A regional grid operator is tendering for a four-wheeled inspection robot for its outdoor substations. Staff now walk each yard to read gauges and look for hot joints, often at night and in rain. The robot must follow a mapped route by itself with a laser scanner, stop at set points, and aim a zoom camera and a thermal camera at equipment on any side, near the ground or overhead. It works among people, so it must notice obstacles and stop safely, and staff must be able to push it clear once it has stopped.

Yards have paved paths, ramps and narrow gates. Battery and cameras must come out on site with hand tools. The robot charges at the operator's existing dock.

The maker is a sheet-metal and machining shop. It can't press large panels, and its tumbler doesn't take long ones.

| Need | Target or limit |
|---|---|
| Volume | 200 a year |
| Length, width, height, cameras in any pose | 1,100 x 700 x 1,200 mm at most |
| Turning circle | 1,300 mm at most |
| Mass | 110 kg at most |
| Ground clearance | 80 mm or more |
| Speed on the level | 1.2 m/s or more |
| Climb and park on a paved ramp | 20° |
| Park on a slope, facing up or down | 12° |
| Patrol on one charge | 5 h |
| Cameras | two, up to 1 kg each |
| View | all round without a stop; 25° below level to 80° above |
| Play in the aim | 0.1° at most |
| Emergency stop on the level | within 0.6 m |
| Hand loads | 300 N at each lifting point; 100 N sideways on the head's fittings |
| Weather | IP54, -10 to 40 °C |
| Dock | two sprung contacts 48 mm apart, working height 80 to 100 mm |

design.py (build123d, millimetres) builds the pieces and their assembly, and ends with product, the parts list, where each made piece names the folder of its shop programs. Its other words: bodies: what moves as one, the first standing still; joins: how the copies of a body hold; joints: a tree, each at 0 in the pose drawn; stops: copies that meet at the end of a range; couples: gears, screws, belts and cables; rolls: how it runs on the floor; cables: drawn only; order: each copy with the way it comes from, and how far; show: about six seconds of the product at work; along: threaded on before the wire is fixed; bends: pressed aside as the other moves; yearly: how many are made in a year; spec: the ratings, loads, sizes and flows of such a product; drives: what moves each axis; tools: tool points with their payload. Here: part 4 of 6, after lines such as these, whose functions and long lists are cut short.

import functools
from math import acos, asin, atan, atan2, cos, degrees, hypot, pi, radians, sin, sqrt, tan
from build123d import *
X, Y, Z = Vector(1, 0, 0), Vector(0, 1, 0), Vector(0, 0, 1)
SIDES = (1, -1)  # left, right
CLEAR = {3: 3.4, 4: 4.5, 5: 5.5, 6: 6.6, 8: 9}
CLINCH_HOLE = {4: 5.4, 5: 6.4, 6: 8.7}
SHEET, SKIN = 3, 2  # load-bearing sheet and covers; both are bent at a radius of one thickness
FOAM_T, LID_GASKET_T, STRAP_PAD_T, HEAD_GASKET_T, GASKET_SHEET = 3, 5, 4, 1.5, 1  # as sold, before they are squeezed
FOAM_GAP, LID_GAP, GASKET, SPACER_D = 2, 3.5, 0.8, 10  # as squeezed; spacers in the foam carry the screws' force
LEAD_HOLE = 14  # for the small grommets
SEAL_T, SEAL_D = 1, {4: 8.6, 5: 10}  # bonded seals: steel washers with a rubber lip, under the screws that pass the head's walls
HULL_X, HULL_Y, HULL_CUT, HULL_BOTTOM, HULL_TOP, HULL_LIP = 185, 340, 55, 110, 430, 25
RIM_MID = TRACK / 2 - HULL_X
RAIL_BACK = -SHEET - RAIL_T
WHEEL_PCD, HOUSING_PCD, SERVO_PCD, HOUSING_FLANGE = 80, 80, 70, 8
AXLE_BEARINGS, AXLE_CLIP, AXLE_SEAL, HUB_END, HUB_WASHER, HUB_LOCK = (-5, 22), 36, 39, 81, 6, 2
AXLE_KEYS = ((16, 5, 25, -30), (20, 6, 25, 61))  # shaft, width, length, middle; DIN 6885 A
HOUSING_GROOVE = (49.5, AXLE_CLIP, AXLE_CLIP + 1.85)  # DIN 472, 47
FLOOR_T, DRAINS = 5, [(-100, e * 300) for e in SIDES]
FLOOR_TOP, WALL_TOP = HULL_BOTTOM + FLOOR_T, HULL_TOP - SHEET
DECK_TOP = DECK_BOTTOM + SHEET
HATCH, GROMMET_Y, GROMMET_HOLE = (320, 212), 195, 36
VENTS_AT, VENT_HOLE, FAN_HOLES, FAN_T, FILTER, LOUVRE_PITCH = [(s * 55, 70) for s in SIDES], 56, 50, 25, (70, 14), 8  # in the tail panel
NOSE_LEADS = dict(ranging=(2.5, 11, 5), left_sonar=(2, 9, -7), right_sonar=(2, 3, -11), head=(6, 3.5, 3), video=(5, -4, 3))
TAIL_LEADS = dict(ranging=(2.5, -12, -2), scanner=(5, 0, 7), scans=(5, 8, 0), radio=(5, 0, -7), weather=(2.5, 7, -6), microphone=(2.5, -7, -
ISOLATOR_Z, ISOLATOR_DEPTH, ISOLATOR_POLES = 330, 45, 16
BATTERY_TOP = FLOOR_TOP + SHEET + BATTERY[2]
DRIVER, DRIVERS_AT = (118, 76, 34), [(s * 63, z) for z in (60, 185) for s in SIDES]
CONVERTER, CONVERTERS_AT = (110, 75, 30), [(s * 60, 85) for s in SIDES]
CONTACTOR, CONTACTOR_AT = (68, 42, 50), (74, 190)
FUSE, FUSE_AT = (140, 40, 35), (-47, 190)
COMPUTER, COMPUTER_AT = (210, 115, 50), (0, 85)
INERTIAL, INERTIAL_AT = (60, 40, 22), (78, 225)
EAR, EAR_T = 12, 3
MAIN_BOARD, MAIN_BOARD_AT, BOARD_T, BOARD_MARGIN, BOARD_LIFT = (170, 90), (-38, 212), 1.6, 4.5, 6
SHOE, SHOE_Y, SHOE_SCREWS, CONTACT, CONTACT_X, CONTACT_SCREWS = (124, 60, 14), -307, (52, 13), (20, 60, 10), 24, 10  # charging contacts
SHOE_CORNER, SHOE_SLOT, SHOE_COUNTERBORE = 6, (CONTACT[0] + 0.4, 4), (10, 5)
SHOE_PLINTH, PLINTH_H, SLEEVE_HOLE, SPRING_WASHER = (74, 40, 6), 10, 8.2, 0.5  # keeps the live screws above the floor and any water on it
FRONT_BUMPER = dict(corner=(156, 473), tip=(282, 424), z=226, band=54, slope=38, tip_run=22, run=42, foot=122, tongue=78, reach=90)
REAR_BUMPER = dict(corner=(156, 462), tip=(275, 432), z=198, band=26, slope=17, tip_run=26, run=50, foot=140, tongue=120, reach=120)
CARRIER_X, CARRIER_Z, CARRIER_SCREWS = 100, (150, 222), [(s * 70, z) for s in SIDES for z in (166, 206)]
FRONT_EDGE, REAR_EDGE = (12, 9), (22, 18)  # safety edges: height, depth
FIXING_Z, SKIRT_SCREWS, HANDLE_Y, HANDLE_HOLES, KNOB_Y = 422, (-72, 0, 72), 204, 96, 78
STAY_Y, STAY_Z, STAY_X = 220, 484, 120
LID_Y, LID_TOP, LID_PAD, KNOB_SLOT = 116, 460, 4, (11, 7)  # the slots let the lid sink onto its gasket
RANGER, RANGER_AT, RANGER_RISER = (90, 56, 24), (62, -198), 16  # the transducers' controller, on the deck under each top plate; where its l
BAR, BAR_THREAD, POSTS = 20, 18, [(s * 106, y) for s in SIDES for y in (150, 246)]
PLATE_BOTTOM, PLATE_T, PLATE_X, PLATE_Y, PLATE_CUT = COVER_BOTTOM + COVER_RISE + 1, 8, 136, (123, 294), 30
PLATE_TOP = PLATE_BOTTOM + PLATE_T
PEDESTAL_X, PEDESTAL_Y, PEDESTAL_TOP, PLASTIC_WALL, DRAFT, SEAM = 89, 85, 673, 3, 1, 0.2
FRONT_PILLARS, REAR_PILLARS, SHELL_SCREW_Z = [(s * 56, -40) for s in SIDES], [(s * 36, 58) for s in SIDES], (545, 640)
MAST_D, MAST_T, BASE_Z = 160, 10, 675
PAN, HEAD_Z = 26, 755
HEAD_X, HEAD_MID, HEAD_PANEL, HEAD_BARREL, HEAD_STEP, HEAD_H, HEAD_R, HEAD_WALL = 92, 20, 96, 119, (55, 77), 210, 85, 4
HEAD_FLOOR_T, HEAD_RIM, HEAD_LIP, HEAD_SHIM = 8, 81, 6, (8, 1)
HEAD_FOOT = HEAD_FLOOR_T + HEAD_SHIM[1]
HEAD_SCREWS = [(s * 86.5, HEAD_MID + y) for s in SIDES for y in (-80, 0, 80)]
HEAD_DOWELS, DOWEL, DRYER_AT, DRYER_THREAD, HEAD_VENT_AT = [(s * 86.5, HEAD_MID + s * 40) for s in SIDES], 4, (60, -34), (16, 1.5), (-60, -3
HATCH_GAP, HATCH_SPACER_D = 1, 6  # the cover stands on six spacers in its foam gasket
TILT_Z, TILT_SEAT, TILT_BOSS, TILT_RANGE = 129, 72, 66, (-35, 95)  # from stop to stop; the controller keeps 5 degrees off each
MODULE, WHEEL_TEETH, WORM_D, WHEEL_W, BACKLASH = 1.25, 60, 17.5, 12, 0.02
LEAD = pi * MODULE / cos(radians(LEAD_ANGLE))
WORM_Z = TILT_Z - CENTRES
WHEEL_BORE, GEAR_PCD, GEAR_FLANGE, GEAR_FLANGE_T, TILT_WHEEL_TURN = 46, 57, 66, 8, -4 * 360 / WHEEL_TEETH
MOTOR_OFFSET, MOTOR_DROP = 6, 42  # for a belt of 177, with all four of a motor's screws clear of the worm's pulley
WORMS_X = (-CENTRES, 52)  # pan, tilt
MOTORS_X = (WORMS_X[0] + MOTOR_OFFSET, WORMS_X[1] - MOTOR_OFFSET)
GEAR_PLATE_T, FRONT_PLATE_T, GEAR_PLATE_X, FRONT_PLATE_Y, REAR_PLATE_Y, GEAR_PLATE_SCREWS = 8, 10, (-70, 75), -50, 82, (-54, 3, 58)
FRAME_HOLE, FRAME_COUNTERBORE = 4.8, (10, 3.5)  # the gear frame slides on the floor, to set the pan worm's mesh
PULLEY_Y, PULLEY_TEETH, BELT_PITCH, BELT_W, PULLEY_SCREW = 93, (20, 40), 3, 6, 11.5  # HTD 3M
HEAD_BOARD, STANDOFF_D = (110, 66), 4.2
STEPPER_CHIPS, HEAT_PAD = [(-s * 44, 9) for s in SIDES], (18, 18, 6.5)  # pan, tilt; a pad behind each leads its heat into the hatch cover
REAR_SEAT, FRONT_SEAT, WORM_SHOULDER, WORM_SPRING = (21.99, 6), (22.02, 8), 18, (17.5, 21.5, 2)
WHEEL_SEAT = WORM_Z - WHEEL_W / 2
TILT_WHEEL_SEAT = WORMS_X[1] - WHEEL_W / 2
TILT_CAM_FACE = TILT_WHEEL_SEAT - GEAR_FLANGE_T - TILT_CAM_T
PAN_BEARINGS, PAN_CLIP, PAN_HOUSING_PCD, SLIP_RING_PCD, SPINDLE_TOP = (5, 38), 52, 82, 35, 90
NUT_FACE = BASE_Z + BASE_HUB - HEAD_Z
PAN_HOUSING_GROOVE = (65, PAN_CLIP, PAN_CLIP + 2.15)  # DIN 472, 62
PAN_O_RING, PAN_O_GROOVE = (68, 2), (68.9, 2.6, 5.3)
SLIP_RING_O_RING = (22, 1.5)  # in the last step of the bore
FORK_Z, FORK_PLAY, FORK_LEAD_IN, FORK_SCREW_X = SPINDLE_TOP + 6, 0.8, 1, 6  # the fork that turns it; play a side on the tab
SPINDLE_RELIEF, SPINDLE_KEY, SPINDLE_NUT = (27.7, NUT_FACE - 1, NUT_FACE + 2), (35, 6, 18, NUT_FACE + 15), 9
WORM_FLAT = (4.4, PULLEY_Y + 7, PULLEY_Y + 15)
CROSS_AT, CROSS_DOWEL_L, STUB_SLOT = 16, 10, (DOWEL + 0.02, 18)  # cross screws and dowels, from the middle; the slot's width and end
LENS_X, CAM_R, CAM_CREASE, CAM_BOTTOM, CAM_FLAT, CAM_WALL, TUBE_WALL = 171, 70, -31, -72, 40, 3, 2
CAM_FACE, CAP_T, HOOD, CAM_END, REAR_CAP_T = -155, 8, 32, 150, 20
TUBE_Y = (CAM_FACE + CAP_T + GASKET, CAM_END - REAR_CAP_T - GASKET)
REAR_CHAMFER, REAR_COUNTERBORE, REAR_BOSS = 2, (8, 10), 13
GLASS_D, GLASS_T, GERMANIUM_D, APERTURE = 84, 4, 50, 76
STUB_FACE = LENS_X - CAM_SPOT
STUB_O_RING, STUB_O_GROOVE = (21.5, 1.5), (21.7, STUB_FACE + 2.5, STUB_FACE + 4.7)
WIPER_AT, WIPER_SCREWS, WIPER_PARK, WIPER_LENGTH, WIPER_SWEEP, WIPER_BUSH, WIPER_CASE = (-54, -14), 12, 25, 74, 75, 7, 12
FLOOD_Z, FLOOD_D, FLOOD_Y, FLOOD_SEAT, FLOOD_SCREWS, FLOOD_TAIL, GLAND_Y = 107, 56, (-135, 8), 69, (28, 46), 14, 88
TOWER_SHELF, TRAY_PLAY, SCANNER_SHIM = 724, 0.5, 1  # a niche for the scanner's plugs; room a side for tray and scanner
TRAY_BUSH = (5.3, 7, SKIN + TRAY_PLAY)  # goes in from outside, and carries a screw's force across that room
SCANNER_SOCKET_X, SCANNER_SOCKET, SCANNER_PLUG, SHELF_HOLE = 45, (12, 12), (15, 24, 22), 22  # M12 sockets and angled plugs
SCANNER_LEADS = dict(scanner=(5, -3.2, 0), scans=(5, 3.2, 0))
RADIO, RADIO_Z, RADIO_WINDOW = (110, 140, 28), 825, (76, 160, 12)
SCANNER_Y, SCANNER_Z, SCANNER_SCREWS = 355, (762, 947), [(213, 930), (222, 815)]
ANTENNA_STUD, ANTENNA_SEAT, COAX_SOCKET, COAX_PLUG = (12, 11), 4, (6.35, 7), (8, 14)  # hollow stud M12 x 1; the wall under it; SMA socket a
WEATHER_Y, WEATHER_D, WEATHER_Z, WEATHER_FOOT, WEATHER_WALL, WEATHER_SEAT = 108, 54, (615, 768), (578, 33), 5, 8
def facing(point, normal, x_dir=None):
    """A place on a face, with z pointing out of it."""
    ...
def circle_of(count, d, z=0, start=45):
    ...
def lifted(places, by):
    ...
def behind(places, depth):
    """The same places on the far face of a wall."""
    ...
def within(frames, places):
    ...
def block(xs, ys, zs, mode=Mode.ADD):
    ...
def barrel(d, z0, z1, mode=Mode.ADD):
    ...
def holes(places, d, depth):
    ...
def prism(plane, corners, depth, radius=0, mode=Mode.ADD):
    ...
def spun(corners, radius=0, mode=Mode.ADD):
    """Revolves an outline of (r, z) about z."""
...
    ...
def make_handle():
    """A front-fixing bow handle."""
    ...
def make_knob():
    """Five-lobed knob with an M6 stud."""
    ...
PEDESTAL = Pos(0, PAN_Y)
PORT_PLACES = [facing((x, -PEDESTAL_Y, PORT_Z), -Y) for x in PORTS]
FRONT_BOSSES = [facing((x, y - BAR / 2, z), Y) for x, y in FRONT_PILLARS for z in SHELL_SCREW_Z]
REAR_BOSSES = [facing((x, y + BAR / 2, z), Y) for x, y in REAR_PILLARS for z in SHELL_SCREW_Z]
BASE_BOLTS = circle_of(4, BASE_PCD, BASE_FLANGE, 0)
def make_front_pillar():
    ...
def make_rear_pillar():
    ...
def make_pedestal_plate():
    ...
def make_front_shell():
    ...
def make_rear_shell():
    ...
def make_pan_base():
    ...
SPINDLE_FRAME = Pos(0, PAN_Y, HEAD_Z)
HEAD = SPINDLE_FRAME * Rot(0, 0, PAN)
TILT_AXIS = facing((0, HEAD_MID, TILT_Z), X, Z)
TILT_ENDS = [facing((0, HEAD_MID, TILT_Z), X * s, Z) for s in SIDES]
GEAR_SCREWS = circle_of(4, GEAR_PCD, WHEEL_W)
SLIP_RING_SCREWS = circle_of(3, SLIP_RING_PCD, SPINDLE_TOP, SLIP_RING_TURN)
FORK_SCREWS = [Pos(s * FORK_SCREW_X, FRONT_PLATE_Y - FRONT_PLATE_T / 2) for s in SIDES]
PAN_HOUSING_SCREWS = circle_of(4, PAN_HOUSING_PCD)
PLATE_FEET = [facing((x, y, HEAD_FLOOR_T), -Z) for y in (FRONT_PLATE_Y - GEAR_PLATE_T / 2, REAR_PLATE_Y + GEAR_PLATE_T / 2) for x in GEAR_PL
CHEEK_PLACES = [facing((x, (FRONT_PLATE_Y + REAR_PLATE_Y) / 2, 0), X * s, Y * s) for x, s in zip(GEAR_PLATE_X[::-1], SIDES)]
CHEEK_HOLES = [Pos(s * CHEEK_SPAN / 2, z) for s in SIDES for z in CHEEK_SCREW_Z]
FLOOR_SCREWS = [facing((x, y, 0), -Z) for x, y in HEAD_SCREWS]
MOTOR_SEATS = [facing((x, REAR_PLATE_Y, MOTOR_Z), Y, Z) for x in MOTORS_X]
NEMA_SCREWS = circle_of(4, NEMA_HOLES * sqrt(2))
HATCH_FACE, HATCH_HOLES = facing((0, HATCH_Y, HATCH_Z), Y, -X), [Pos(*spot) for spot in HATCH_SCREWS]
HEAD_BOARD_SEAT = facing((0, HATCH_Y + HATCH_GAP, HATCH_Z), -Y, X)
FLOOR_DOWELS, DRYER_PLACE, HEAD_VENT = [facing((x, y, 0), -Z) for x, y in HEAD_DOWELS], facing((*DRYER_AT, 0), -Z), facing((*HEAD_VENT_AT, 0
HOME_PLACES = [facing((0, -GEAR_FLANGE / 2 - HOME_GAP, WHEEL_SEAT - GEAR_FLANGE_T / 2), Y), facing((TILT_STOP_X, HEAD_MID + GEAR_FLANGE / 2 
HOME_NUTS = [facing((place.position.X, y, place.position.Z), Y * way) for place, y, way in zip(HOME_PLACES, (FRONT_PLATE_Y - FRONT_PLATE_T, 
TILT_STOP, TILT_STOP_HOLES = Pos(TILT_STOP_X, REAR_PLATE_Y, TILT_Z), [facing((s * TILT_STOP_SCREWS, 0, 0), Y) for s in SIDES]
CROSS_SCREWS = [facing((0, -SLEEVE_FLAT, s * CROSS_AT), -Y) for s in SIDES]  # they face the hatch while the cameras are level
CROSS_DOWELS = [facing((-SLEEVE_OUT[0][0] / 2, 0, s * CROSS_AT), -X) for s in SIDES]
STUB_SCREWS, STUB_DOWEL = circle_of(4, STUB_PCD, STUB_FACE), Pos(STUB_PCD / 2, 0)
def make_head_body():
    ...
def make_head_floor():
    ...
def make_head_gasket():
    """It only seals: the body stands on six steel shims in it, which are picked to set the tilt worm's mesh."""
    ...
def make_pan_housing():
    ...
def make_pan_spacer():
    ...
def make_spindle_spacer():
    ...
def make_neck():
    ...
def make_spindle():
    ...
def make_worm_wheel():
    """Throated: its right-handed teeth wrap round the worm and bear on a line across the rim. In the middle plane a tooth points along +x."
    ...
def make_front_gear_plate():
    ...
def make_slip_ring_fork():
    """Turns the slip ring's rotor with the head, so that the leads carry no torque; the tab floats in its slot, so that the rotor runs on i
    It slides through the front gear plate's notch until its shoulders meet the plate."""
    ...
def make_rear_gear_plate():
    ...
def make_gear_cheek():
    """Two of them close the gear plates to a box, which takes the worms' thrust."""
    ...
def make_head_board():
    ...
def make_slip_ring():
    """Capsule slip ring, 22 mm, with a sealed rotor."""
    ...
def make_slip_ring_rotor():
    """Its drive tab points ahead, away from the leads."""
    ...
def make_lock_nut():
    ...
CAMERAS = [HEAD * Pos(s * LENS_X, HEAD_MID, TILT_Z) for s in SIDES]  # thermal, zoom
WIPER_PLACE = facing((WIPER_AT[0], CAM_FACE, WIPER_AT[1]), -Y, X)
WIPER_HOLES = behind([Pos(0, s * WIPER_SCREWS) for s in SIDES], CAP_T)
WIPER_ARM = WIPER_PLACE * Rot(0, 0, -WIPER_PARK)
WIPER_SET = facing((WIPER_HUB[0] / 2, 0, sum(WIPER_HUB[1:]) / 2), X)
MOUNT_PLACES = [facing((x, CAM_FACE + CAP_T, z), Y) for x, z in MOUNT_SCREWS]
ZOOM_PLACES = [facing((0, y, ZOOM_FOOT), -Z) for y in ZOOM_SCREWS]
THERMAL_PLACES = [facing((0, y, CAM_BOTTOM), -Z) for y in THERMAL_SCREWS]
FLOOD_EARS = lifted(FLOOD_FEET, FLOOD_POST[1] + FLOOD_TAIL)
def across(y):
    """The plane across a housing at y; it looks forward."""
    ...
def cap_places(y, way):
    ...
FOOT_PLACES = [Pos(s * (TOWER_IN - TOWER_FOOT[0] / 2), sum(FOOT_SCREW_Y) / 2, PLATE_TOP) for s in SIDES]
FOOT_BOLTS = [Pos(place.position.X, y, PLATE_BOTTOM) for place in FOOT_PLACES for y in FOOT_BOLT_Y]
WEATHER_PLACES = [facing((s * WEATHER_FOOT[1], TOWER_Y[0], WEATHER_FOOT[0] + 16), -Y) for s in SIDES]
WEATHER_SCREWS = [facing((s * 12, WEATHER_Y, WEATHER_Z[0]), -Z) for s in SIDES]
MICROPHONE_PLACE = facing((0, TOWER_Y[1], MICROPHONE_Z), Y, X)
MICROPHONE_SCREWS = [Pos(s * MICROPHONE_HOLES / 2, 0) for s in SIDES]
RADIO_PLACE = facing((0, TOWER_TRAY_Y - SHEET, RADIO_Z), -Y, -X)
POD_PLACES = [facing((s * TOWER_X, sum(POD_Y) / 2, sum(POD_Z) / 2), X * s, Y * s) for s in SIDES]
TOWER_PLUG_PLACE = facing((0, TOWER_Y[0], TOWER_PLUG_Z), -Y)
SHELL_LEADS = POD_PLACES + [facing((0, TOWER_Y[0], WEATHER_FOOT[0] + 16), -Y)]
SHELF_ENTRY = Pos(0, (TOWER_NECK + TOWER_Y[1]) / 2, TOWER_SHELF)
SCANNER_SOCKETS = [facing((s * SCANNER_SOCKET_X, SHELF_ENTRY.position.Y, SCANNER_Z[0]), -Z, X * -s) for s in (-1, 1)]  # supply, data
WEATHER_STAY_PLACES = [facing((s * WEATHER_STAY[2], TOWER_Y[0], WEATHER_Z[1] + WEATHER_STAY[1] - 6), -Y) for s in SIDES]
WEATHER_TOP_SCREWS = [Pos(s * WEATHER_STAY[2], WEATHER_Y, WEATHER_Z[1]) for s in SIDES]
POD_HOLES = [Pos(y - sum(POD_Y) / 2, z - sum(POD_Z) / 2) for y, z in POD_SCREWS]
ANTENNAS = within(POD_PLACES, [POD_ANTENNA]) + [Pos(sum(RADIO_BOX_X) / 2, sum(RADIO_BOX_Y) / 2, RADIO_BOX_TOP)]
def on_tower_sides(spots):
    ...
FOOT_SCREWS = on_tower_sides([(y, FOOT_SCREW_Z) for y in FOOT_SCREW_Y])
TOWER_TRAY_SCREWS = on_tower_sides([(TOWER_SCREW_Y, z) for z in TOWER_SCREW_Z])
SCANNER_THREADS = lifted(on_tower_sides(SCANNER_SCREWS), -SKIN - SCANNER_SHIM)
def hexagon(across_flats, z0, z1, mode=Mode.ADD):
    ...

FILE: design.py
@functools.cache
def make_screw(standard, d, length):
    """The origin lies in the face that bears on the work; for a countersunk or set screw, in its top."""
    tip, r = [(0, -length), (0.4 * d, -length), (d / 2, 0.1 * d - length)], d / 2
    with BuildPart() as screw:
        if standard == "ISO4762":
            head = {3: 5.5, 4: 7, 5: 8.5, 6: 10, 8: 13}[d] / 2
            spun([*tip, (r, 0), (head, 0), (head, 0.9 * d), (0.9 * head, d), (0, d)])
            hexagon(0.8 * d, 0.45 * d, d, Mode.SUBTRACT)
        elif standard == "ISO7380":
            head = (1.9 if d < 6 else 1.75) * r
            spun([*tip, (r, 0), (head, 0), (head, 0.08 * d), (0.9 * head, 0.22 * d), (0.4 * head, 0.55 * d), (0, 0.55 * d)])
            hexagon(0.6 * d, 0.15 * d, d, Mode.SUBTRACT)
        elif standard == "ISO10642":
            spun([*tip, (r, -0.62 * d), (1.12 * d, 0), (0, 0)])
            hexagon(0.6 * d, -0.44 * d, 0, Mode.SUBTRACT)
        elif standard == "ISO4026":
            spun([*tip, (r, 0), (0, 0)])
            hexagon(r, -r, 0, Mode.SUBTRACT)
        else:
            spun([(0, -length), (0.1 * d, -length), (r, 0.8 * d - length), (r, 0), (0.94 * d, 0), (0.94 * d, 0.48 * d), (0.64 * d, 0.83 * d), (0, 0.83 * d)])
            for turn in (0, 90):
                with Locations((0, 0, 0.83 * d)):
                    Box(d, 0.2 * d, 0.8 * d, rotation=(0, 0, turn), mode=Mode.SUBTRACT)
    return screw.part


def make_ring(bore, outside, height, z=0):
    """Washers, spacers, inserts, shaft seals and bearing rings."""
    with BuildPart() as part:
        ring(bore, outside, z, z + height)
    return part.part


def make_o_ring(bore, cord):
    with BuildPart() as seal:
        Torus((bore + cord) / 2, cord / 2)
    return seal.part


def make_disc(d, height, z=0):
    with BuildPart() as disc:
        barrel(d, z, z + height)
    return disc.part


def make_dowel(length):
    with BuildPart() as pin:
        barrel(DOWEL, 0, length)
        chamfer(pin.edges().filter_by(GeomType.CIRCLE), DOWEL / 10)
    return pin.part


def make_clinch_nut(d):
    with BuildPart() as nut:
        ring(d, CLINCH_HOLE[d], -0.9, 0)
        ring(d, {4: 7.9, 5: 8.7, 6: 11}[d], 0, {4: 2, 5: 2, 6: 4}[d])
    return nut.part


def make_nut(d, across_flats, height):
    with BuildPart() as nut:
        hexagon(across_flats, 0, height)
        barrel(d, 0, height, Mode.SUBTRACT)
    return nut.part


def make_dome_nut():
    with BuildPart() as nut:
        barrel(17.1, 0, 24)
        fillet(nut.faces().sort_by(Axis.Z)[-1].edges(), 8.2)
        hexagon(18, 0, 9.6)
        barrel(12, 0, 14.4, Mode.SUBTRACT)
    return nut.part


def make_key(key):
    with BuildPart() as part:
        with BuildSketch():
            SlotOverall(key[2], key[1])
        extrude(amount=key[1])
    return part.part


def make_circlip(groove, width, thickness):
    with BuildPart() as clip:
        ring(groove - 2 * width, groove, 0, thickness)
        block((0, groove), (-5, 5), (0, thickness), Mode.SUBTRACT)
    return clip.part


def make_fitting(*steps, bore=0):
    """A round panel fitting, as steps of (diameter, from, to); the panel's face is z = 0."""
    with BuildPart() as fitting:
        for step in steps:
            barrel(*step)
        chamfer(fitting.faces().sort_by(Axis.Z)[-1].edges(), min(steps[-1][0] / 10, (steps[-1][2] - steps[-1][1]) / 2))
        if bore:
            barrel(bore, steps[0][1], steps[-1][2], Mode.SUBTRACT)
    return fitting.part


def make_charging_socket():
    """With its cap on, and the strap that tethers the cap."""
    with BuildPart() as socket:
        add(make_fitting((30, -22, 0), (46, 0, 4), (36, 4, 14)))
        prism(Plane.YZ.offset(-3), [(-22, 1), (-32, 1), (-32, 12), (-17, 12), (-17, 10.5), (-30.5, 10.5), (-30.5, 2.5), (-22, 2.5)], 6)
    return socket.part


def make_key_switch():
    """With its key drawn out."""
    with BuildPart() as switch:
        add(make_fitting((16, -30, 0), (21, 0, 2), (13, 2, 4)))
        block((-0.8, 0.8), (-4, 4), (-12, 4), Mode.SUBTRACT)
    return switch.part


def make_isolator():
    """A padlock goes through its knob when it is off."""
    with BuildPart() as switch:
        add(make_fitting((30, -ISOLATOR_DEPTH, 0), (48, 0, 4), (40, 4, 14)))
        prism(Plane.YZ.offset(-5), [(-19, 13), (19, 13), (16, 28), (-16, 28)], 10, 1)
        holes([facing((5, 0, 21), X)], 6.5, 10)
    return switch.part


def make_heat_pad():
    """Drawn as sold, before the board squeezes it."""
    with BuildPart() as pad:
        Box(*HEAT_PAD)
    return pad.part


def make_gland():
    with BuildPart() as gland:
        spun([(3, -8), (6, -8), (6, 5.5), (8.4, 5.5), (8.4, 16), (6, 22), (3, 22)])
        hexagon(15, 0, 3.5)
        barrel(6, -8, 22, Mode.SUBTRACT)
    return gland.part


def make_grommet(hole, wall, bore):
    return make_fitting((hole + 2, -wall - 2, -wall), (hole, -wall, 0), (hole + 5, 0, 2), bore=bore)


def make_cable_entry(leads, hole=GROMMET_HOLE, wall=SHEET):
    """Its membrane closes round each lead and holds it."""
    with BuildPart() as entry:
        add(make_grommet(hole, wall, hole - 6))
        barrel(hole, -1, 2)
        for d, x, y in leads.values():
            holes([Pos(x, y, 2)], d, 3)
    return entry.part


def make_air_filter():
    """Its louvres overlap and shed the rain."""
    (side, t), width = FILTER, FAN_HOLES - 8
    with BuildPart() as cassette:
        prism(Plane.XY, octagon(side / 2, side / 2, 2), t)
        barrel(VENT_HOLE, 0, 3, Mode.SUBTRACT)
        block((-width / 2, width / 2), (-VENT_HOLE / 2, VENT_HOLE / 2), (0, t), Mode.SUBTRACT)
        with Locations((0, 0, t - 5)):
            with GridLocations(0, LOUVRE_PITCH, 1, VENT_HOLE // LOUVRE_PITCH):
                Box(width, 12.5, 1.2, rotation=(-45, 0, 0))
        holes(lifted(FAN_SCREWS, t), CLEAR[4], t)
    return cassette.part


def make_fan():
    with BuildPart() as fan:
        prism(Plane.XY, octagon(30, 30, 2), FAN_T)
        barrel(57, 0, FAN_T, Mode.SUBTRACT)
        barrel(26, 1, 24)
        with Locations((0, 0, 12)):
            with PolarLocations(20, 7):
                Box(19, 16, 1.2, rotation=(40, 0, 0))
        holes(lifted(FAN_SCREWS, FAN_T), CLEAR[4], FAN_T)
    return fan.part


# ======================================================================== Where every copy stands
HERE = [Location()]
FLIP = Rot(180, 0, 0)
WORM_AXES = [facing((x, 0, WORM_Z), Y, way) for x, way in zip(WORMS_X, (X, Z))]
WORM_PLACES = [axis * Rot(0, 0, turn) for axis, turn in zip(WORM_AXES, (-WHEEL_TEETH * PAN, -360 * HEAD_MID / LEAD))]
WORM_BEARINGS = within(HEAD, within(WORM_AXES, [Pos(0, 0, FRONT_PLATE_Y - 6), Pos(0, 0, REAR_PLATE_Y)]))
PULLEYS = lifted(MOTOR_SEATS, PULLEY_Y - REAR_PLATE_Y), lifted(WORM_PLACES, PULLEY_Y)
WHEEL_PLACES = [SPINDLE_FRAME * Pos(0, 0, WHEEL_SEAT), HEAD * TILT_AXIS * Pos(0, 0, TILT_WHEEL_SEAT) * Rot(0, 0, TILT_WHEEL_TURN)]
TILT_PLACES = within(HEAD, TILT_ENDS)
THERMAL, ZOOM = CAMERAS
BOXES = {"Wheel driver": (DRIVER, [DRIVER_TRAY * on_tray(at) for at in DRIVERS_AT]), "Converter 24 V": (CONVERTER, [POWER_TRAY * on_tray(CONVERTERS_AT[0])]),
         "Converter 12 V": (CONVERTER, [POWER_TRAY * on_tray(CONVERTERS_AT[1])]), "Contactor": (CONTACTOR, [POWER_TRAY * on_tray(CONTACTOR_AT)]),
         "Fuse block": (FUSE, [POWER_TRAY * on_tray(FUSE_AT)]), "Computer": (COMPUTER, [COMPUTER_TRAY * on_tray(COMPUTER_AT)]),
         "Inertial unit": (INERTIAL, [COMPUTER_TRAY * on_tray(INERTIAL_AT)]), "Radio": (RADIO, [RADIO_PLACE]), "Ranging controller": (RANGER, RANGER_PLACES)}
MAIN_BOARD_SEAT = COMPUTER_TRAY * on_tray(MAIN_BOARD_AT)
BOARD_POSTS = {"Main board": within(MAIN_BOARD_SEAT, board_holes(MAIN_BOARD)), "Head board": within(HEAD * HEAD_BOARD_SEAT, board_holes(HEAD_BOARD))}
POST_PLACES = within(ENDS[::-1], [Pos(x, y, DECK_TOP) for x, y in POSTS])
PILLAR_PLACES = within(PEDESTAL, [Pos(x, y, PLATE_TOP) for x, y in FRONT_PILLARS + REAR_PILLARS])
STAYS = [Pos(0, e * STAY_Y) * Rot(0, 0, 90 - 90 * s) for e in (-1, 1) for s in SIDES]
HULL_GLANDS = within(ENDS, [facing((0, -HULL_Y, sum(CARRIER_Z) / 2), -Y)])
LID_PADS = [on_side(s, 0, FIXING_Z, LID_PAD - SKIN) for s in SIDES]
TRAYS = {"Driver tray": (DRIVER_TRAY, "Wheel driver"), "Power tray": (POWER_TRAY, "Converter 24 V", "Converter 12 V", "Contactor", "Fuse block"),
         "Computer tray": (COMPUTER_TRAY, "Computer", "Inertial unit")}
PANEL_PLACES = within(ENDS, within(END_FACE, PANEL_HOLES))
SERVO_PLACES = within(AXLES, [SERVO_SEAT])
SEALED = {"Gear plate seal": within(HEAD, lifted(PLATE_FEET, HEAD_FLOOR_T - FRAME_COUNTERBORE[1])), "Pan housing seal": within(HEAD, lifted(PAN_HOUSING_SCREWS, HEAD_FLOOR_T)),
          "Thermal seal": within(THERMAL, THERMAL_PLACES)}


def box_ears(*names):
    return [place for name in names for place in within(BOXES[name][1], ears_of(BOXES[name][0]))]


# Sheet is too thin for a thread, so it gets clinch nuts. size: {copy that holds them: their holes, on the screws' side}
CLINCHED = {
    4: {**{f"{name}-1": box_ears(*units) for name, (_, *units) in TRAYS.items()}, "Radio tray-1": box_ears("Radio"), "Deck-1": DECK_NUTS[4], "Tail panel-1": within(FILTER_PLACES, FAN_SCREWS),
        **{f"Skirt stay-{k + 1}": [stay * STAY_NUT] for k, stay in enumerate(STAYS)}},
    5: {"Hull floor-1": behind(lifted(within(SHOE_PLACE, SHOE_HOLES), GASKET + FLOOR_T - SHEET), 0), "Hull rim-1": DECK_HOLES,
        **{f"Hull end-{k + 1}": within(end * END_FACE, PANEL_HOLES) for k, end in enumerate(ENDS)},
        **{f"{name}-1": behind(within(place, TRAY_FEET), SHEET) for name, (place, *_) in TRAYS.items()}, "Battery tray-1": within(BAY, behind(BATTERY_FEET, SHEET) + STRAP_HOLES),
        "Radio tray-1": lifted(TOWER_TRAY_SCREWS, -SKIN - TRAY_PLAY), "Deck-1": DECK_NUTS[5]},
    6: {**{f"{name} carrier-1": within(end, behind(CARRIER_PLACES, 0)) for name, end in zip(("Front", "Rear"), ENDS)}, "Deck-1": DECK_NUTS[6]},
}


# name: standard, diameter, length, places
SCREWS = {
    "Housing screw": ("ISO4762", 6, 20, within(AXLES, HOUSING_SCREWS)),
    "Reducer screw": ("ISO4762", 5, 30, within(AXLES, REDUCER_SCREWS)),
    "Motor screw": ("ISO4762", 5, 16, within(SERVO_PLACES, circle_of(4, SERVO_PCD, 8))),
    "Wheel bolt": ("ISO7380", 8, 12, within(AXLES, WHEEL_BOLTS)),
    "Carrier screw": ("ISO4762", 6, 12, within(ENDS, behind(CARRIER_PLACES, SHEET))),
    "Tray screw": ("ISO7380", 5, 10, behind(within([DRIVER_TRAY, POWER_TRAY, COMPUTER_TRAY], TRAY_FEET) + within(BAY, BATTERY_FEET), SHEET + FLOOR_T)),
    "Strap screw": ("ISO7380", 5, 8, within(BAY, lifted(STRAP_HOLES, SHEET))),
    **{name.replace("tray", "screw"): ("ISO7380", 4, 8, lifted(box_ears(*units), EAR_T)) for name, (_, *units) in TRAYS.items()},
    "Radio screw": ("ISO7380", 4, 8, lifted(box_ears("Radio"), EAR_T)),
    "Panel screw": ("ISO7380", 5, 12, lifted(PANEL_PLACES, FOAM_GAP + SHEET)),
    **{f"{name} screw": ("ISO4762", 3, length, lifted(posts, BOARD_LIFT + BOARD_T)) for (name, posts), length in zip(BOARD_POSTS.items(), (12, 6))},
    "Shoe screw": ("ISO4762", 5, 20, behind(within(SHOE_PLACE, SHOE_HOLES), SHOE[2] - SHOE_COUNTERBORE[1])),
    "Contact screw": ("ISO4762", 5, 30, within(SHOE_PLACE, lifted(TERMINALS, SPRING_WASHER))),
    "Deck screw": ("ISO7380", 5, 12, lifted(DECK_HOLES, FOAM_GAP + SHEET)),
    "Post screw": ("ISO7380", 8, 16, behind(POST_PLACES, SHEET)),
    "Web screw": ("ISO7380", 6, 16, within(WEB_PLACES, WEB_HOLES)),
    "Plate screw": ("ISO10642", 8, 20, lifted(POST_PLACES, PLATE_TOP - DECK_TOP)),
    "Bracket screw": ("ISO7380", 4, 8, within(ENDS, lifted(SONAR_FEET, SHEET))),
    "Ranging screw": ("ISO7380", 4, 8, lifted(box_ears("Ranging controller"), EAR_T)),
    "Fan screw": ("ISO10642", 4, 35, within(FAN_PLACE, FAN_SCREWS)),
    "Filter screw": ("ISO4762", 4, 20, lifted(within(FILTER_PLACES, FAN_SCREWS), FILTER[1])),
    "Stay screw": ("ISO7380", 4, 10, behind(within(STAYS, [Pos(STAY_X - 1, 0, PLATE_BOTTOM)]), SHEET)),
    "Skirt screw": ("ISO7380", 4, 8, within(ENDS, SKIRT_PLACES + STAY_PLACES)),
    "Handle screw": ("ISO4762", 5, 14, within(ENDS, lifted(within(HANDLE_PLACES, HANDLE_FEET), 5))),
    "Radio box screw": ("TAPPING", 3.5, 9.5, lifted(RADIO_BOX_PLACES, PLASTIC_WALL)),
    "Radio lid screw": ("TAPPING", 3.5, 13, RADIO_LID_HOLES),
    "Pillar screw": ("ISO4762", 8, 20, behind(PILLAR_PLACES, PLATE_T)),
    "Pillar top screw": ("ISO10642", 8, 25, lifted(PILLAR_PLACES, BASE_Z - PLATE_TOP)),
    "Front shell screw": ("ISO4762", 4, 30, within(PEDESTAL, lifted(FRONT_BOSSES, BAR))),
    "Rear shell screw": ("ISO4762", 4, 12, within(PEDESTAL, lifted(REAR_BOSSES, PLASTIC_WALL))),
    "Base bolt": ("ISO4762", 8, 20, within(PEDESTAL * Pos(0, 0, BASE_Z), BASE_BOLTS)),
    "Slip ring screw": ("ISO7380", 4, 8, within(SPINDLE_FRAME, lifted(SLIP_RING_SCREWS, 2.4))),
    "Fork screw": ("ISO7380", 4, 10, within(HEAD, lifted(FORK_SCREWS, FORK_Z + SHEET))),
    "Gear screw": ("ISO4762", 4, 20, within(WHEEL_PLACES[0], GEAR_SCREWS)),
    "Cam screw": ("ISO4762", 4, 25, within(WHEEL_PLACES[1], GEAR_SCREWS)),
    "Stop screw": ("ISO4762", 4, 16, within(HEAD * TILT_STOP, lifted(TILT_STOP_HOLES, GEAR_PLATE_T))),
    "Hatch screw": ("ISO7380", 4, 10, within(HEAD * HATCH_FACE, lifted(HATCH_HOLES, HATCH_GAP + SKIN))),
    "Pan housing screw": ("ISO4762", 4, 16, lifted(SEALED["Pan housing seal"], SEAL_T)),
    "Gear plate screw": ("ISO7380", 4, 12, lifted(SEALED["Gear plate seal"], SEAL_T)),
    "Cheek screw": ("ISO10642", 4, 10, within(HEAD, lifted(within(CHEEK_PLACES, CHEEK_HOLES), SHEET))),
    "Head floor screw": ("ISO10642", 4, 16, within(HEAD, FLOOR_SCREWS)),
    "Stepper screw": ("ISO7380", 4, 16, within(HEAD, lifted(within(MOTOR_SEATS, NEMA_SCREWS), GEAR_PLATE_T))),
    "Pulley screw": ("ISO4026", 4, 5, within(HEAD, [place * facing((flat + 5, 0, PULLEY_SCREW), X) for places, flat in zip(PULLEYS, (6.35 / 2 - 0.5, WORM_FLAT[0])) for place in places])),
    "Cross screw": ("ISO4762", 5, 10, within(HEAD * TILT_AXIS, CROSS_SCREWS)),
    "Stub screw": ("ISO4762", 5, 14, behind(within(TILT_PLACES, STUB_SCREWS), 6)),
    "Front cap screw": ("ISO10642", 4, 20, within(CAMERAS, cap_places(CAM_FACE, -1))),
    "Rear cap screw": ("ISO4762", 4, 20, within(CAMERAS, cap_places(CAM_END - REAR_COUNTERBORE[1], 1))),
    "Thermal screw": ("ISO7380", 5, 40, lifted(SEALED["Thermal seal"], SEAL_T)),
    "Mount screw": ("ISO7380", 3, 6, within(ZOOM, lifted(MOUNT_PLACES, SKIN))),
    "Zoom screw": ("ISO7380", 3, 8, within(ZOOM, lifted(ZOOM_PLACES, SKIN))),
    "Wiper screw": ("ISO4762", 3, 16, within(ZOOM * WIPER_PLACE, lifted(WIPER_HOLES, WIPER_CASE))),
    "Wiper set screw": ("ISO4026", 3, 3, lifted([ZOOM * WIPER_ARM * WIPER_SET], -0.5)),
    "Flood lamp screw": ("ISO4762", 5, 45, within(ZOOM, FLOOD_EARS)),
    "Foot bolt": ("ISO4762", 6, 20, behind(FOOT_BOLTS, 0)),
    "Tower screw": ("ISO7380", 5, 10, FOOT_SCREWS + TOWER_TRAY_SCREWS),
    "Scanner screw": ("ISO7380", 6, 12, on_tower_sides(SCANNER_SCREWS)),
    "Pod screw": ("TAPPING", 3.5, 9.5, lifted(within(POD_PLACES, POD_HOLES) + within(MICROPHONE_PLACE, MICROPHONE_SCREWS), PLASTIC_WALL)),
    "Weather foot screw": ("TAPPING", 3.5, 13, lifted(WEATHER_PLACES, WEATHER_WALL)),
    "Weather screw": ("ISO4762", 4, 16, lifted(WEATHER_SCREWS, WEATHER_SEAT)),
    "Weather top screw": ("ISO7380", 4, 8, lifted(WEATHER_TOP_SCREWS, SKIN)),
    "Weather stay screw": ("TAPPING", 3.5, 9.5, lifted(WEATHER_STAY_PLACES, SKIN)),
}
PLACES = {
    "Hull floor": HERE, "Left hull side": HERE, "Right hull side": HERE, "Hull end": ENDS, "Hull rim": HERE, "Drain plug": DRAIN_PLACES, "Side rail": [Location(), Pos(-2 * HULL_X - RAIL_BACK + SHEET, 0)],
    **{f"Clinch nut M{d}": behind(sum(hosts.values(), []), SHEET) for d, hosts in CLINCHED.items()},
    "Nose panel": PANELS[:1], "Tail panel": PANELS[1:], "Panel gasket": within(ENDS, lifted([END_FACE], (FOAM_GAP - FOAM_T) / 2)),
    "Panel spacer": PANEL_PLACES, "Deck spacer": DECK_HOLES,
    "Axle housing": AXLES, "Axle": AXLES, "Hub": AXLES, "Axle spacer": lifted(AXLES, AXLE_BEARINGS[0] + 14),
    "Axle bearing inner ring": within(AXLES, [Pos(0, 0, z) for z in AXLE_BEARINGS]), "Axle bearing outer ring": within(AXLES, [Pos(0, 0, z) for z in AXLE_BEARINGS]),
    "Axle circlip": lifted(AXLES, AXLE_CLIP), "Axle seal": lifted(AXLES, AXLE_SEAL),
    "Reducer key": within(AXLES, [key_place(AXLE_KEYS[0])]), "Hub key": within(AXLES, [key_place(AXLE_KEYS[1])]),
    "Hub washer": lifted(AXLES, HUB_END), "Hub lock washer": lifted(AXLES, HUB_END + HUB_WASHER), "Hub nut": lifted(AXLES, HUB_END + HUB_WASHER + HUB_LOCK),
    "Rim": lifted(AXLES, RIM_MID), "Tyre": lifted(AXLES, RIM_MID),
    "Reducer": AXLES, "Reducer output": AXLES, "Reducer input": SERVO_PLACES,
    **dict.fromkeys(("Front wheel motor", "Front wheel rotor"), SERVO_PLACES[:2]), **dict.fromkeys(("Wheel motor", "Wheel rotor"), SERVO_PLACES[2:]),
    "Front bumper": HERE, "Front carrier": HERE, "Front safety edge": HERE, "Rear bumper": ENDS[1:], "Rear carrier": ENDS[1:], "Rear safety edge": ENDS[1:],
    "Front splice": splice_places(FRONT_BUMPER), "Rear splice": within(ENDS[1], splice_places(REAR_BUMPER)),
    "Bumper sonar": bumper_sonars(), "Bumper sonar nut": behind(bumper_sonars(), SHEET), "Hull gland": HULL_GLANDS, "Gland nut": behind(HULL_GLANDS, SHEET),

    "Stop button": [STOP_PLACE], "Stop button nut": behind([STOP_PLACE], SHEET), "Push button": BUTTON_PLACES[:1], "Release switch": BUTTON_PLACES[1:], "Push button nut": behind(BUTTON_PLACES, SHEET),
    "Charging socket": [SOCKET_PLACE], "Socket nut": behind([SOCKET_PLACE], SHEET), "Vent plug": [VENT_PLACE, HEAD * HEAD_VENT],
    "Isolator": [ISOLATOR_PLACE], "Isolator nut": behind([ISOLATOR_PLACE], SHEET), "Battery plug": [BATTERY_PLUG_PLACE], **SEALED,
    "Heat pad": [HEAD * HEAD_BOARD_SEAT * Pos(x, y, BOARD_LIFT / 2) for x, y in STEPPER_CHIPS],
    "Shoe gasket": lifted([SHOE_PLACE], (GASKET - GASKET_SHEET) / 2), "Charging shoe": [SHOE_PLACE], "Charging contact": within(SHOE_PLACE, CONTACT_PLACES),
    "Contact sleeve": within(SHOE_PLACE, lifted(TERMINALS, -SLEEVE_LENGTH)), "Contact washer": within(SHOE_PLACE, TERMINALS),
    "Driver tray": [DRIVER_TRAY], "Power tray": [POWER_TRAY], "Computer tray": [COMPUTER_TRAY], **{name: places for name, (_, places) in BOXES.items()},
    "Main board": lifted([MAIN_BOARD_SEAT], BOARD_LIFT), "Head board": lifted([HEAD * HEAD_BOARD_SEAT], BOARD_LIFT),
    "Main board spacer": BOARD_POSTS["Main board"], "Head board standoff": lifted(BOARD_POSTS["Head board"], -SKIN),
    "Battery tray": [BAY], "Battery": lifted([BAY], FLOOR_TOP + SHEET), "Strap pad": lifted([BAY], BATTERY_TOP + SHEET - STRAP_PAD_T), "Battery strap": [BAY],
    "Deck gasket": [Pos(0, 0, HULL_TOP + (FOAM_GAP - FOAM_T) / 2)], "Deck": HERE, "Coaming": ENDS, "Deck web": WEB_PLACES,
    "Nose cable entry": [Pos(0, -GROMMET_Y, DECK_TOP)], "Tail cable entry": [Pos(0, GROMMET_Y, DECK_TOP)],
    "Air filter": FILTER_PLACES, "Fan": behind([FAN_PLACE], SHEET), "Fan nut": behind(within(FAN_PLACE, FAN_SCREWS), SHEET + FAN_T),
    "Carrier grommet": CARRIER_LEADS, "Cover grommet": SHELL_LEADS + [MICROPHONE_PLACE, RADIO_BOX_LEAD], "Shelf cable entry": [SHELF_ENTRY], "Tower plug": [TOWER_PLUG_PLACE],
    "Sonar bracket": ENDS, "Sonar": within(ENDS, SONAR_PLACES), "Post": POST_PLACES, "Front plate": ENDS[1:], "Rear plate": HERE, "Skirt stay": STAYS,
    "Front skirt": HERE, "Rear skirt": ENDS[1:], "Lid": HERE, "Lid gasket": [Pos(0, 0, LID_TOP - SKIN - LID_GASKET_T)],
    "Lid pad": LID_PADS, "Knob": KNOB_PLACES, "Handle": within(ENDS, HANDLE_PLACES), "Radio box": HERE, "Radio box lid": HERE,
    "Front pillar": PILLAR_PLACES[:2], "Rear pillar": PILLAR_PLACES[2:], "Pedestal plate": [PEDESTAL * Pos(0, 0, BASE_Z)], "Pan base": [PEDESTAL * Pos(0, 0, BASE_Z)],
    "Front shell": [PEDESTAL], "Rear shell": [PEDESTAL], "Shell insert": within(PEDESTAL, FRONT_BOSSES),
    "Ultrasonic sensor": within(PEDESTAL, PORT_PLACES), "Sensor nut": within(PEDESTAL, behind(PORT_PLACES, PLASTIC_WALL)),
    "Spindle": [SPINDLE_FRAME], "Neck": [SPINDLE_FRAME], "Spindle key": [SPINDLE_FRAME * key_place(SPINDLE_KEY)], "Spindle nut": [SPINDLE_FRAME * Pos(0, 0, NUT_FACE - SPINDLE_NUT)],
    "Slip ring": [SPINDLE_FRAME * Pos(0, 0, SPINDLE_TOP)], "Slip ring rotor": [HEAD * Pos(0, 0, SPINDLE_TOP)], "Slip ring fork": lifted([HEAD], FORK_Z), "Worm wheel": WHEEL_PLACES,
    "Pan bearing inner ring": [SPINDLE_FRAME * Pos(0, 0, z) for z in PAN_BEARINGS], "Pan bearing outer ring": [HEAD * Pos(0, 0, z) for z in PAN_BEARINGS],
    "Spindle spacer": [SPINDLE_FRAME * Pos(0, 0, PAN_BEARINGS[0] + 14)], "Gear cheek": within(HEAD, CHEEK_PLACES),
    "Pan O-ring": lifted([HEAD], sum(PAN_O_GROOVE[1:]) / 2), "Stub O-ring": lifted(TILT_PLACES, sum(STUB_O_GROOVE[1:]) / 2),
    "Pan spacer": [HEAD * Pos(0, 0, PAN_BEARINGS[0] + 14)], "Pan circlip": [HEAD * Pos(0, 0, PAN_CLIP)], "Pan seal": [HEAD * Pos(0, 0, -6)],
    **dict.fromkeys(("Head body", "Head floor", "Pan housing", "Front gear plate", "Rear gear plate"), [HEAD]), "Head gasket": lifted([HEAD], (HEAD_FLOOR_T + HEAD_FOOT - HEAD_GASKET_T) / 2),
    "Head shim": [HEAD * Pos(x, y, HEAD_FLOOR_T) for x, y in HEAD_SCREWS], "Head dowel": [HEAD * Pos(x, y, 1) for x, y in HEAD_DOWELS], "Dryer": [HEAD * DRYER_PLACE],
    "Hatch cover": lifted([HEAD * HATCH_FACE], HATCH_GAP), "Hatch gasket": lifted([HEAD * HATCH_FACE], (HATCH_GAP - HEAD_GASKET_T) / 2), "Hatch spacer": within(HEAD * HATCH_FACE, HATCH_HOLES),
    "Slip ring O-ring": lifted([SPINDLE_FRAME], SPINDLE_TOP - 1), "Worm spring": within(HEAD, lifted(WORM_AXES, FRONT_PLATE_Y - FRONT_SEAT[1])),
    "Worm": within(HEAD, WORM_PLACES), "Worm bearing inner ring": WORM_BEARINGS, "Worm bearing outer ring": WORM_BEARINGS,
    "Stepper": within(HEAD, MOTOR_SEATS), "Stepper shaft": within(HEAD, MOTOR_SEATS), "Motor pulley": within(HEAD, PULLEYS[0]), "Worm pulley": within(HEAD, PULLEYS[1]),
    "Belt": [HEAD * facing((worm, PULLEY_Y + 1, WORM_Z), Y, (motor - worm, 0, -MOTOR_DROP)) for worm, motor in zip(WORMS_X, MOTORS_X)],
    "Pan home switch": [HEAD * HOME_PLACES[0]], "Tilt home switch": [HEAD * HOME_PLACES[1]], "Switch nut": within(HEAD, HOME_NUTS),
    "Tilt cam": [HEAD * TILT_AXIS * Pos(0, 0, TILT_CAM_FACE) * Rot(0, 0, -90)], "Tilt stop": [HEAD * TILT_STOP], "Tilt circlip": lifted(TILT_PLACES, TILT_SEAT - 1.75),
    "Cross dowel": within(HEAD * TILT_AXIS, lifted(CROSS_DOWELS, -CROSS_DOWEL_L)), "Stub dowel": within(TILT_PLACES, lifted([STUB_DOWEL], STUB_FACE - 6)),
    "Tilt sleeve": [HEAD * TILT_AXIS], "Tilt stub": TILT_PLACES, "Tilt seal": lifted(TILT_PLACES, HEAD_X - 7.5),
    "Tilt bearing inner ring": lifted(TILT_PLACES, TILT_SEAT), "Tilt bearing outer ring": lifted(TILT_PLACES, TILT_SEAT),
    **dict.fromkeys(("Thermal tube", "Thermal cap", "Thermal camera"), [THERMAL]), "Thermal riser": [THERMAL * Pos(0, 0, CAM_BOTTOM + TUBE_WALL)],
    **dict.fromkeys(("Zoom tube", "Zoom cap", "Zoom camera", "Zoom mount", "Flood post", "Flood lamp"), [ZOOM]), "Rear cap": CAMERAS,
    "Cap gasket": within(CAMERAS, [across(TUBE_Y[0] + 0.1).location, across(TUBE_Y[1] + GASKET + 0.1).location]),
    "Bezel": [THERMAL * across(CAM_FACE + GLASS_T).location], "Germanium window": [THERMAL * across(CAM_FACE + GLASS_T - 1.5).location],
    "Glass window": [ZOOM * across(CAM_FACE + GLASS_T).location], "Flood lens": [ZOOM * facing((0, FLOOD_Y[0] + 5, FLOOD_Z), -Y)], "Lamp gland": [ZOOM * Pos(0, GLAND_Y, FLOOD_SEAT)],
    "Window heater": within(CAMERAS, [facing((0, CAM_FACE + GLASS_T, 0), Y)]),
    "Wiper motor": [ZOOM * WIPER_PLACE], "Wiper shaft": [ZOOM * WIPER_ARM], "Wiper arm": [ZOOM * WIPER_ARM], "Wiper blade": [ZOOM * WIPER_ARM],
    **dict.fromkeys(("Tower shell", "Tower back", "Radio tray", "Scanner", "Scanner hood", "Weather foot", "Weather stay"), HERE), "Tower foot": FOOT_PLACES,
    "Scanner shim": [facing(place.position, X * s, Y * s) for s in SIDES for place in SCANNER_THREADS if place.position.X * s > 0], "Scanner plug": SCANNER_SOCKETS,
    "Tray bush": lifted(TOWER_TRAY_SCREWS, -TRAY_BUSH[2]),
    "Antenna pod": POD_PLACES, "Antenna": ANTENNAS, "Antenna nut": behind(ANTENNAS, ANTENNA_SEAT), "Coax plug": behind(ANTENNAS, ANTENNA_STUD[1]),
    "Weather sensor": [Pos(0, WEATHER_Y, WEATHER_Z[0])], "Microphone": [MICROPHONE_PLACE],
    **{name: places for name, (*_, places) in SCREWS.items()},
}


def copies(name, piece=None):
    piece = piece or make_screw(*SCREWS[name][:3])
    return [place * piece for place in PLACES[name]]


if __name__ == "__main__":
    assembly = Compound(children=[
        *copies("Hull floor", make_hull_floor()),  # Hull floor
        *copies("Left hull side", make_left_hull_side()),  # Left hull side
        *copies("Right hull side", make_right_hull_side()),  # Right hull side
        *copies("Hull end", make_hull_end()),  # Hull end
        *copies("Hull rim", make_hull_rim()),  # Hull rim
        *copies("Drain plug", make_fitting((12, -FLOOR_T, 0), (17, 0, 6))),  # Drain plug
        *copies("Side rail", make_side_rail()),  # Side rail
        *copies("Clinch nut M4", make_clinch_nut(4)),  # Clinch nut M4
        *copies("Clinch nut M5", make_clinch_nut(5)),  # Clinch nut M5
        *copies("Clinch nut M6", make_clinch_nut(6)),  # Clinch nut M6
        *copies("Nose panel", make_nose_panel()),  # Nose panel
        *copies("Tail panel", make_tail_panel()),  # Tail panel
        *copies("Panel gasket", make_panel_gasket()),  # Panel gasket
        *copies("Panel spacer", make_ring(5.3, SPACER_D, FOAM_GAP)),  # Panel spacer
        *copies("Deck spacer", make_ring(5.3, SPACER_D, FOAM_GAP)),  # Deck spacer
        *copies("Axle housing", make_axle_housing()),  # Axle housing
        *copies("Axle", make_axle()),  # Axle
        *copies("Hub", make_hub()),  # Hub
        *copies("Axle spacer", make_axle_spacer()),  # Axle spacer
        *copies("Axle bearing inner ring", make_ring(20, 28.6, 14)),  # Axle bearing inner ring
        *copies("Axle bearing outer ring", make_ring(28.6, 47, 14)),  # Axle bearing outer ring
        *copies("Axle circlip", make_circlip(HOUSING_GROOVE[0], 4.4, 1.75)),  # Axle circlip
        *copies("Axle seal", make_ring(32, 47, 7)),  # Axle seal
        *copies("Reducer key", make_key(AXLE_KEYS[0])),  # Reducer key
        *copies("Hub key", make_key(AXLE_KEYS[1])),  # Hub key
        *copies("Hub washer", make_ring(13, 30, HUB_WASHER)),  # Hub washer
        *copies("Hub lock washer", make_ring(13, 19.5, HUB_LOCK)),  # Hub lock washer
        *copies("Hub nut", make_dome_nut()),  # Hub nut
        *copies("Rim", make_rim()),  # Rim
        *copies("Tyre", make_tyre()),  # Tyre
        *copies("Reducer", make_reducer()),  # Reducer
        *copies("Reducer output", make_reducer_output()),  # Reducer output
        *copies("Reducer input", make_reducer_input()),  # Reducer input
        *copies("Front wheel motor", make_wheel_motor()),  # Front wheel motor
        *copies("Front wheel rotor", make_wheel_rotor()),  # Front wheel rotor
        *copies("Wheel motor", make_wheel_motor()),  # Wheel motor
        *copies("Wheel rotor", make_wheel_rotor()),  # Wheel rotor
        *copies("Front bumper", make_front_bumper()),  # Front bumper
        *copies("Front carrier", make_front_carrier()),  # Front carrier
        *copies("Front safety edge", make_safety_edge(FRONT_BUMPER, FRONT_EDGE)),  # Front safety edge
        *copies("Rear bumper", make_rear_bumper()),  # Rear bumper
        *copies("Rear carrier", make_rear_carrier()),  # Rear carrier
        *copies("Rear safety edge", make_safety_edge(REAR_BUMPER, REAR_EDGE)),  # Rear safety edge
        *copies("Front splice", make_front_splice()),  # Front splice
        *copies("Rear splice", make_rear_splice()),  # Rear splice
        *copies("Bumper sonar", make_fitting((12, -20, 0), (23, 0, 5))),  # Bumper sonar
        *copies("Bumper sonar nut", make_nut(12, 18, 6)),  # Bumper sonar nut
        *copies("Hull gland", make_gland()),  # Hull gland
        *copies("Gland nut", make_nut(12, 15, 4)),  # Gland nut
        *copies("Stop button", make_fitting((22, -45, 0), (29, 0, 12), (40, 12, 28))),  # Stop button
        *copies("Stop button nut", make_nut(22, 27, 5)),  # Stop button nut
        *copies("Push button", make_fitting((16, -30, 0), (21, 0, 2), (13, 2, 4))),  # Push button
        *copies("Release switch", make_key_switch()),  # Release switch
        *copies("Push button nut", make_nut(16, 19, 3)),  # Push button nut
        *copies("Charging socket", make_charging_socket()),  # Charging socket
        *copies("Socket nut", make_nut(30, 36, 5)),  # Socket nut
        *copies("Isolator", make_isolator()),  # Isolator
        *copies("Isolator nut", make_nut(30, 36, 5)),  # Isolator nut
        *copies("Vent plug", make_fitting((12, -10, 0), (17, 0, 6))),  # Vent plug
        *copies("Shoe gasket", make_shoe_gasket()),  # Shoe gasket
        *copies("Charging shoe", make_charging_shoe()),  # Charging shoe
        *copies("Charging contact", make_charging_contact()),  # Charging contact
        *copies("Contact sleeve", make_ring(5.3, 8, SLEEVE_LENGTH)),  # Contact sleeve
        *copies("Contact washer", make_ring(5.3, 10, SPRING_WASHER)),  # Contact washer
        *copies("Driver tray", make_driver_tray()),  # Driver tray
        *copies("Power tray", make_power_tray()),  # Power tray
        *copies("Computer tray", make_computer_tray()),  # Computer tray
        *copies("Wheel driver", make_box(DRIVER, 4, 8)),  # Wheel driver
        *copies("Converter 24 V", make_box(CONVERTER, 2, 8)),  # Converter 24 V
        *copies("Converter 12 V", make_box(CONVERTER, 2, 8)),  # Converter 12 V
        *copies("Contactor", make_box(CONTACTOR, 3)),  # Contactor
        *copies("Fuse block", make_box(FUSE, 9)),  # Fuse block
        *copies("Computer", make_box(COMPUTER, 7, 16)),  # Computer
        *copies("Inertial unit", make_box(INERTIAL, 1)),  # Inertial unit
        *copies("Radio", make_box(RADIO, 4)),  # Radio
        *copies("Ranging controller", make_box(RANGER, 4)),  # Ranging controller
        *copies("Main board", make_main_board()),  # Main board
        *copies("Head board", make_head_board()),  # Head board
        *copies("Main board spacer", make_ring(3.2, 6, BOARD_LIFT)),  # Main board spacer
        *copies("Head board standoff", make_ring(3, STANDOFF_D, SKIN + BOARD_LIFT)),  # Head board standoff
        *copies("Heat pad", make_heat_pad()),  # Heat pad
        *copies("Battery tray", make_battery_tray()),  # Battery tray
        *copies("Battery", make_battery()),  # Battery
        *copies("Battery plug", make_battery_plug()),  # Battery plug
        *copies("Strap pad", make_strap_pad()),  # Strap pad
        *copies("Battery strap", make_battery_strap()),  # Battery strap
        *copies("Deck gasket", make_deck_gasket()),  # Deck gasket
        *copies("Deck", make_deck()),  # Deck
        *copies("Coaming", make_coaming()),  # Coaming
        *copies("Deck web", make_deck_web()),  # Deck web
        *copies("Nose cable entry", make_cable_entry(NOSE_LEADS)),  # Nose cable entry
        *copies("Tail cable entry", make_cable_entry(TAIL_LEADS)),  # Tail cable entry
        *copies("Shelf cable entry", make_cable_entry(SCANNER_LEADS, SHELF_HOLE, SKIN)),  # Shelf cable entry
        *copies("Air filter", make_air_filter()),  # Air filter
        *copies("Fan", make_fan()),  # Fan
        *copies("Fan nut", make_nut(4, 7, 3.2)),  # Fan nut
        *copies("Carrier grommet", make_grommet(LEAD_HOLE, SHEET, 8)),  # Carrier grommet
        *copies("Cover grommet", make_grommet(LEAD_HOLE, SKIN, 8)),  # Cover grommet
        *copies("Sonar bracket", make_sonar_bracket()),  # Sonar bracket
        *copies("Sonar", make_fitting((18, -16, 0), (22, 0, 3))),  # Sonar
        *copies("Post", make_post()),  # Post
        *copies("Front plate", make_front_plate()),  # Front plate
        *copies("Rear plate", make_rear_plate()),  # Rear plate
        *copies("Skirt stay", make_skirt_stay()),  # Skirt stay
        *copies("Front skirt", make_front_skirt()),  # Front skirt
        *copies("Rear skirt", make_rear_skirt()),  # Rear skirt
        *copies("Lid", make_lid()),  # Lid
        *copies("Lid gasket", make_lid_gasket()),  # Lid gasket
        *copies("Lid pad", make_lid_pad()),  # Lid pad
        *copies("Knob", make_knob()),  # Knob
        *copies("Handle", make_handle()),  # Handle
        *copies("Radio box", make_radio_box()),  # Radio box
        *copies("Radio box lid", make_radio_box_lid()),  # Radio box lid
        *copies("Front pillar", make_front_pillar()),  # Front pillar
        *copies("Rear pillar", make_rear_pillar()),  # Rear pillar
        *copies("Pedestal plate", make_pedestal_plate()),  # Pedestal plate
        *copies("Pan base", make_pan_base()),  # Pan base
        *copies("Front shell", make_front_shell()),  # Front shell
        *copies("Rear shell", make_rear_shell()),  # Rear shell
        *copies("Shell insert", make_ring(4, 5, 10, -10)),  # Shell insert
        *copies("Ultrasonic sensor", make_fitting((18, -20, 0), (25, 0, 1.5), (17, 1.5, 3))),  # Ultrasonic sensor
        *copies("Sensor nut", make_nut(18, 24, 4)),  # Sensor nut
        *copies("Spindle", make_spindle()),  # Spindle
        *copies("Neck", make_neck()),  # Neck
        *copies("Spindle key", make_key(SPINDLE_KEY)),  # Spindle key
        *copies("Spindle nut", make_lock_nut()),  # Spindle nut
        *copies("Slip ring", make_slip_ring()),  # Slip ring
        *copies("Slip ring rotor", make_slip_ring_rotor()),  # Slip ring rotor
        *copies("Slip ring fork", make_slip_ring_fork()),  # Slip ring fork
        *copies("Worm wheel", make_worm_wheel()),  # Worm wheel
        *copies("Pan bearing inner ring", make_ring(35, 43.6, 14)),  # Pan bearing inner ring
        *copies("Pan bearing outer ring", make_ring(43.6, 62, 14)),  # Pan bearing outer ring
        *copies("Spindle spacer", make_spindle_spacer()),  # Spindle spacer
        *copies("Gear cheek", make_gear_cheek()),  # Gear cheek
        *copies("Pan O-ring", make_o_ring(*PAN_O_RING)),  # Pan O-ring
        *copies("Stub O-ring", make_o_ring(*STUB_O_RING)),  # Stub O-ring
        *copies("Slip ring O-ring", make_o_ring(*SLIP_RING_O_RING)),  # Slip ring O-ring
        *copies("Pan spacer", make_pan_spacer()),  # Pan spacer
        *copies("Pan circlip", make_circlip(PAN_HOUSING_GROOVE[0], 5.5, 2)),  # Pan circlip
        *copies("Pan seal", make_ring(42, 55, 7)),  # Pan seal
        *copies("Head body", make_head_body()),  # Head body

        *copies("Head floor", make_head_floor()),  # Head floor
        *copies("Pan housing", make_pan_housing()),  # Pan housing
        *copies("Front gear plate", make_front_gear_plate()),  # Front gear plate
        *copies("Rear gear plate", make_rear_gear_plate()),  # Rear gear plate
        *copies("Head gasket", make_head_gasket()),  # Head gasket
        *copies("Head shim", make_ring(4.1, *HEAD_SHIM)),  # Head shim
        *copies("Head dowel", make_dowel(16)),  # Head dowel
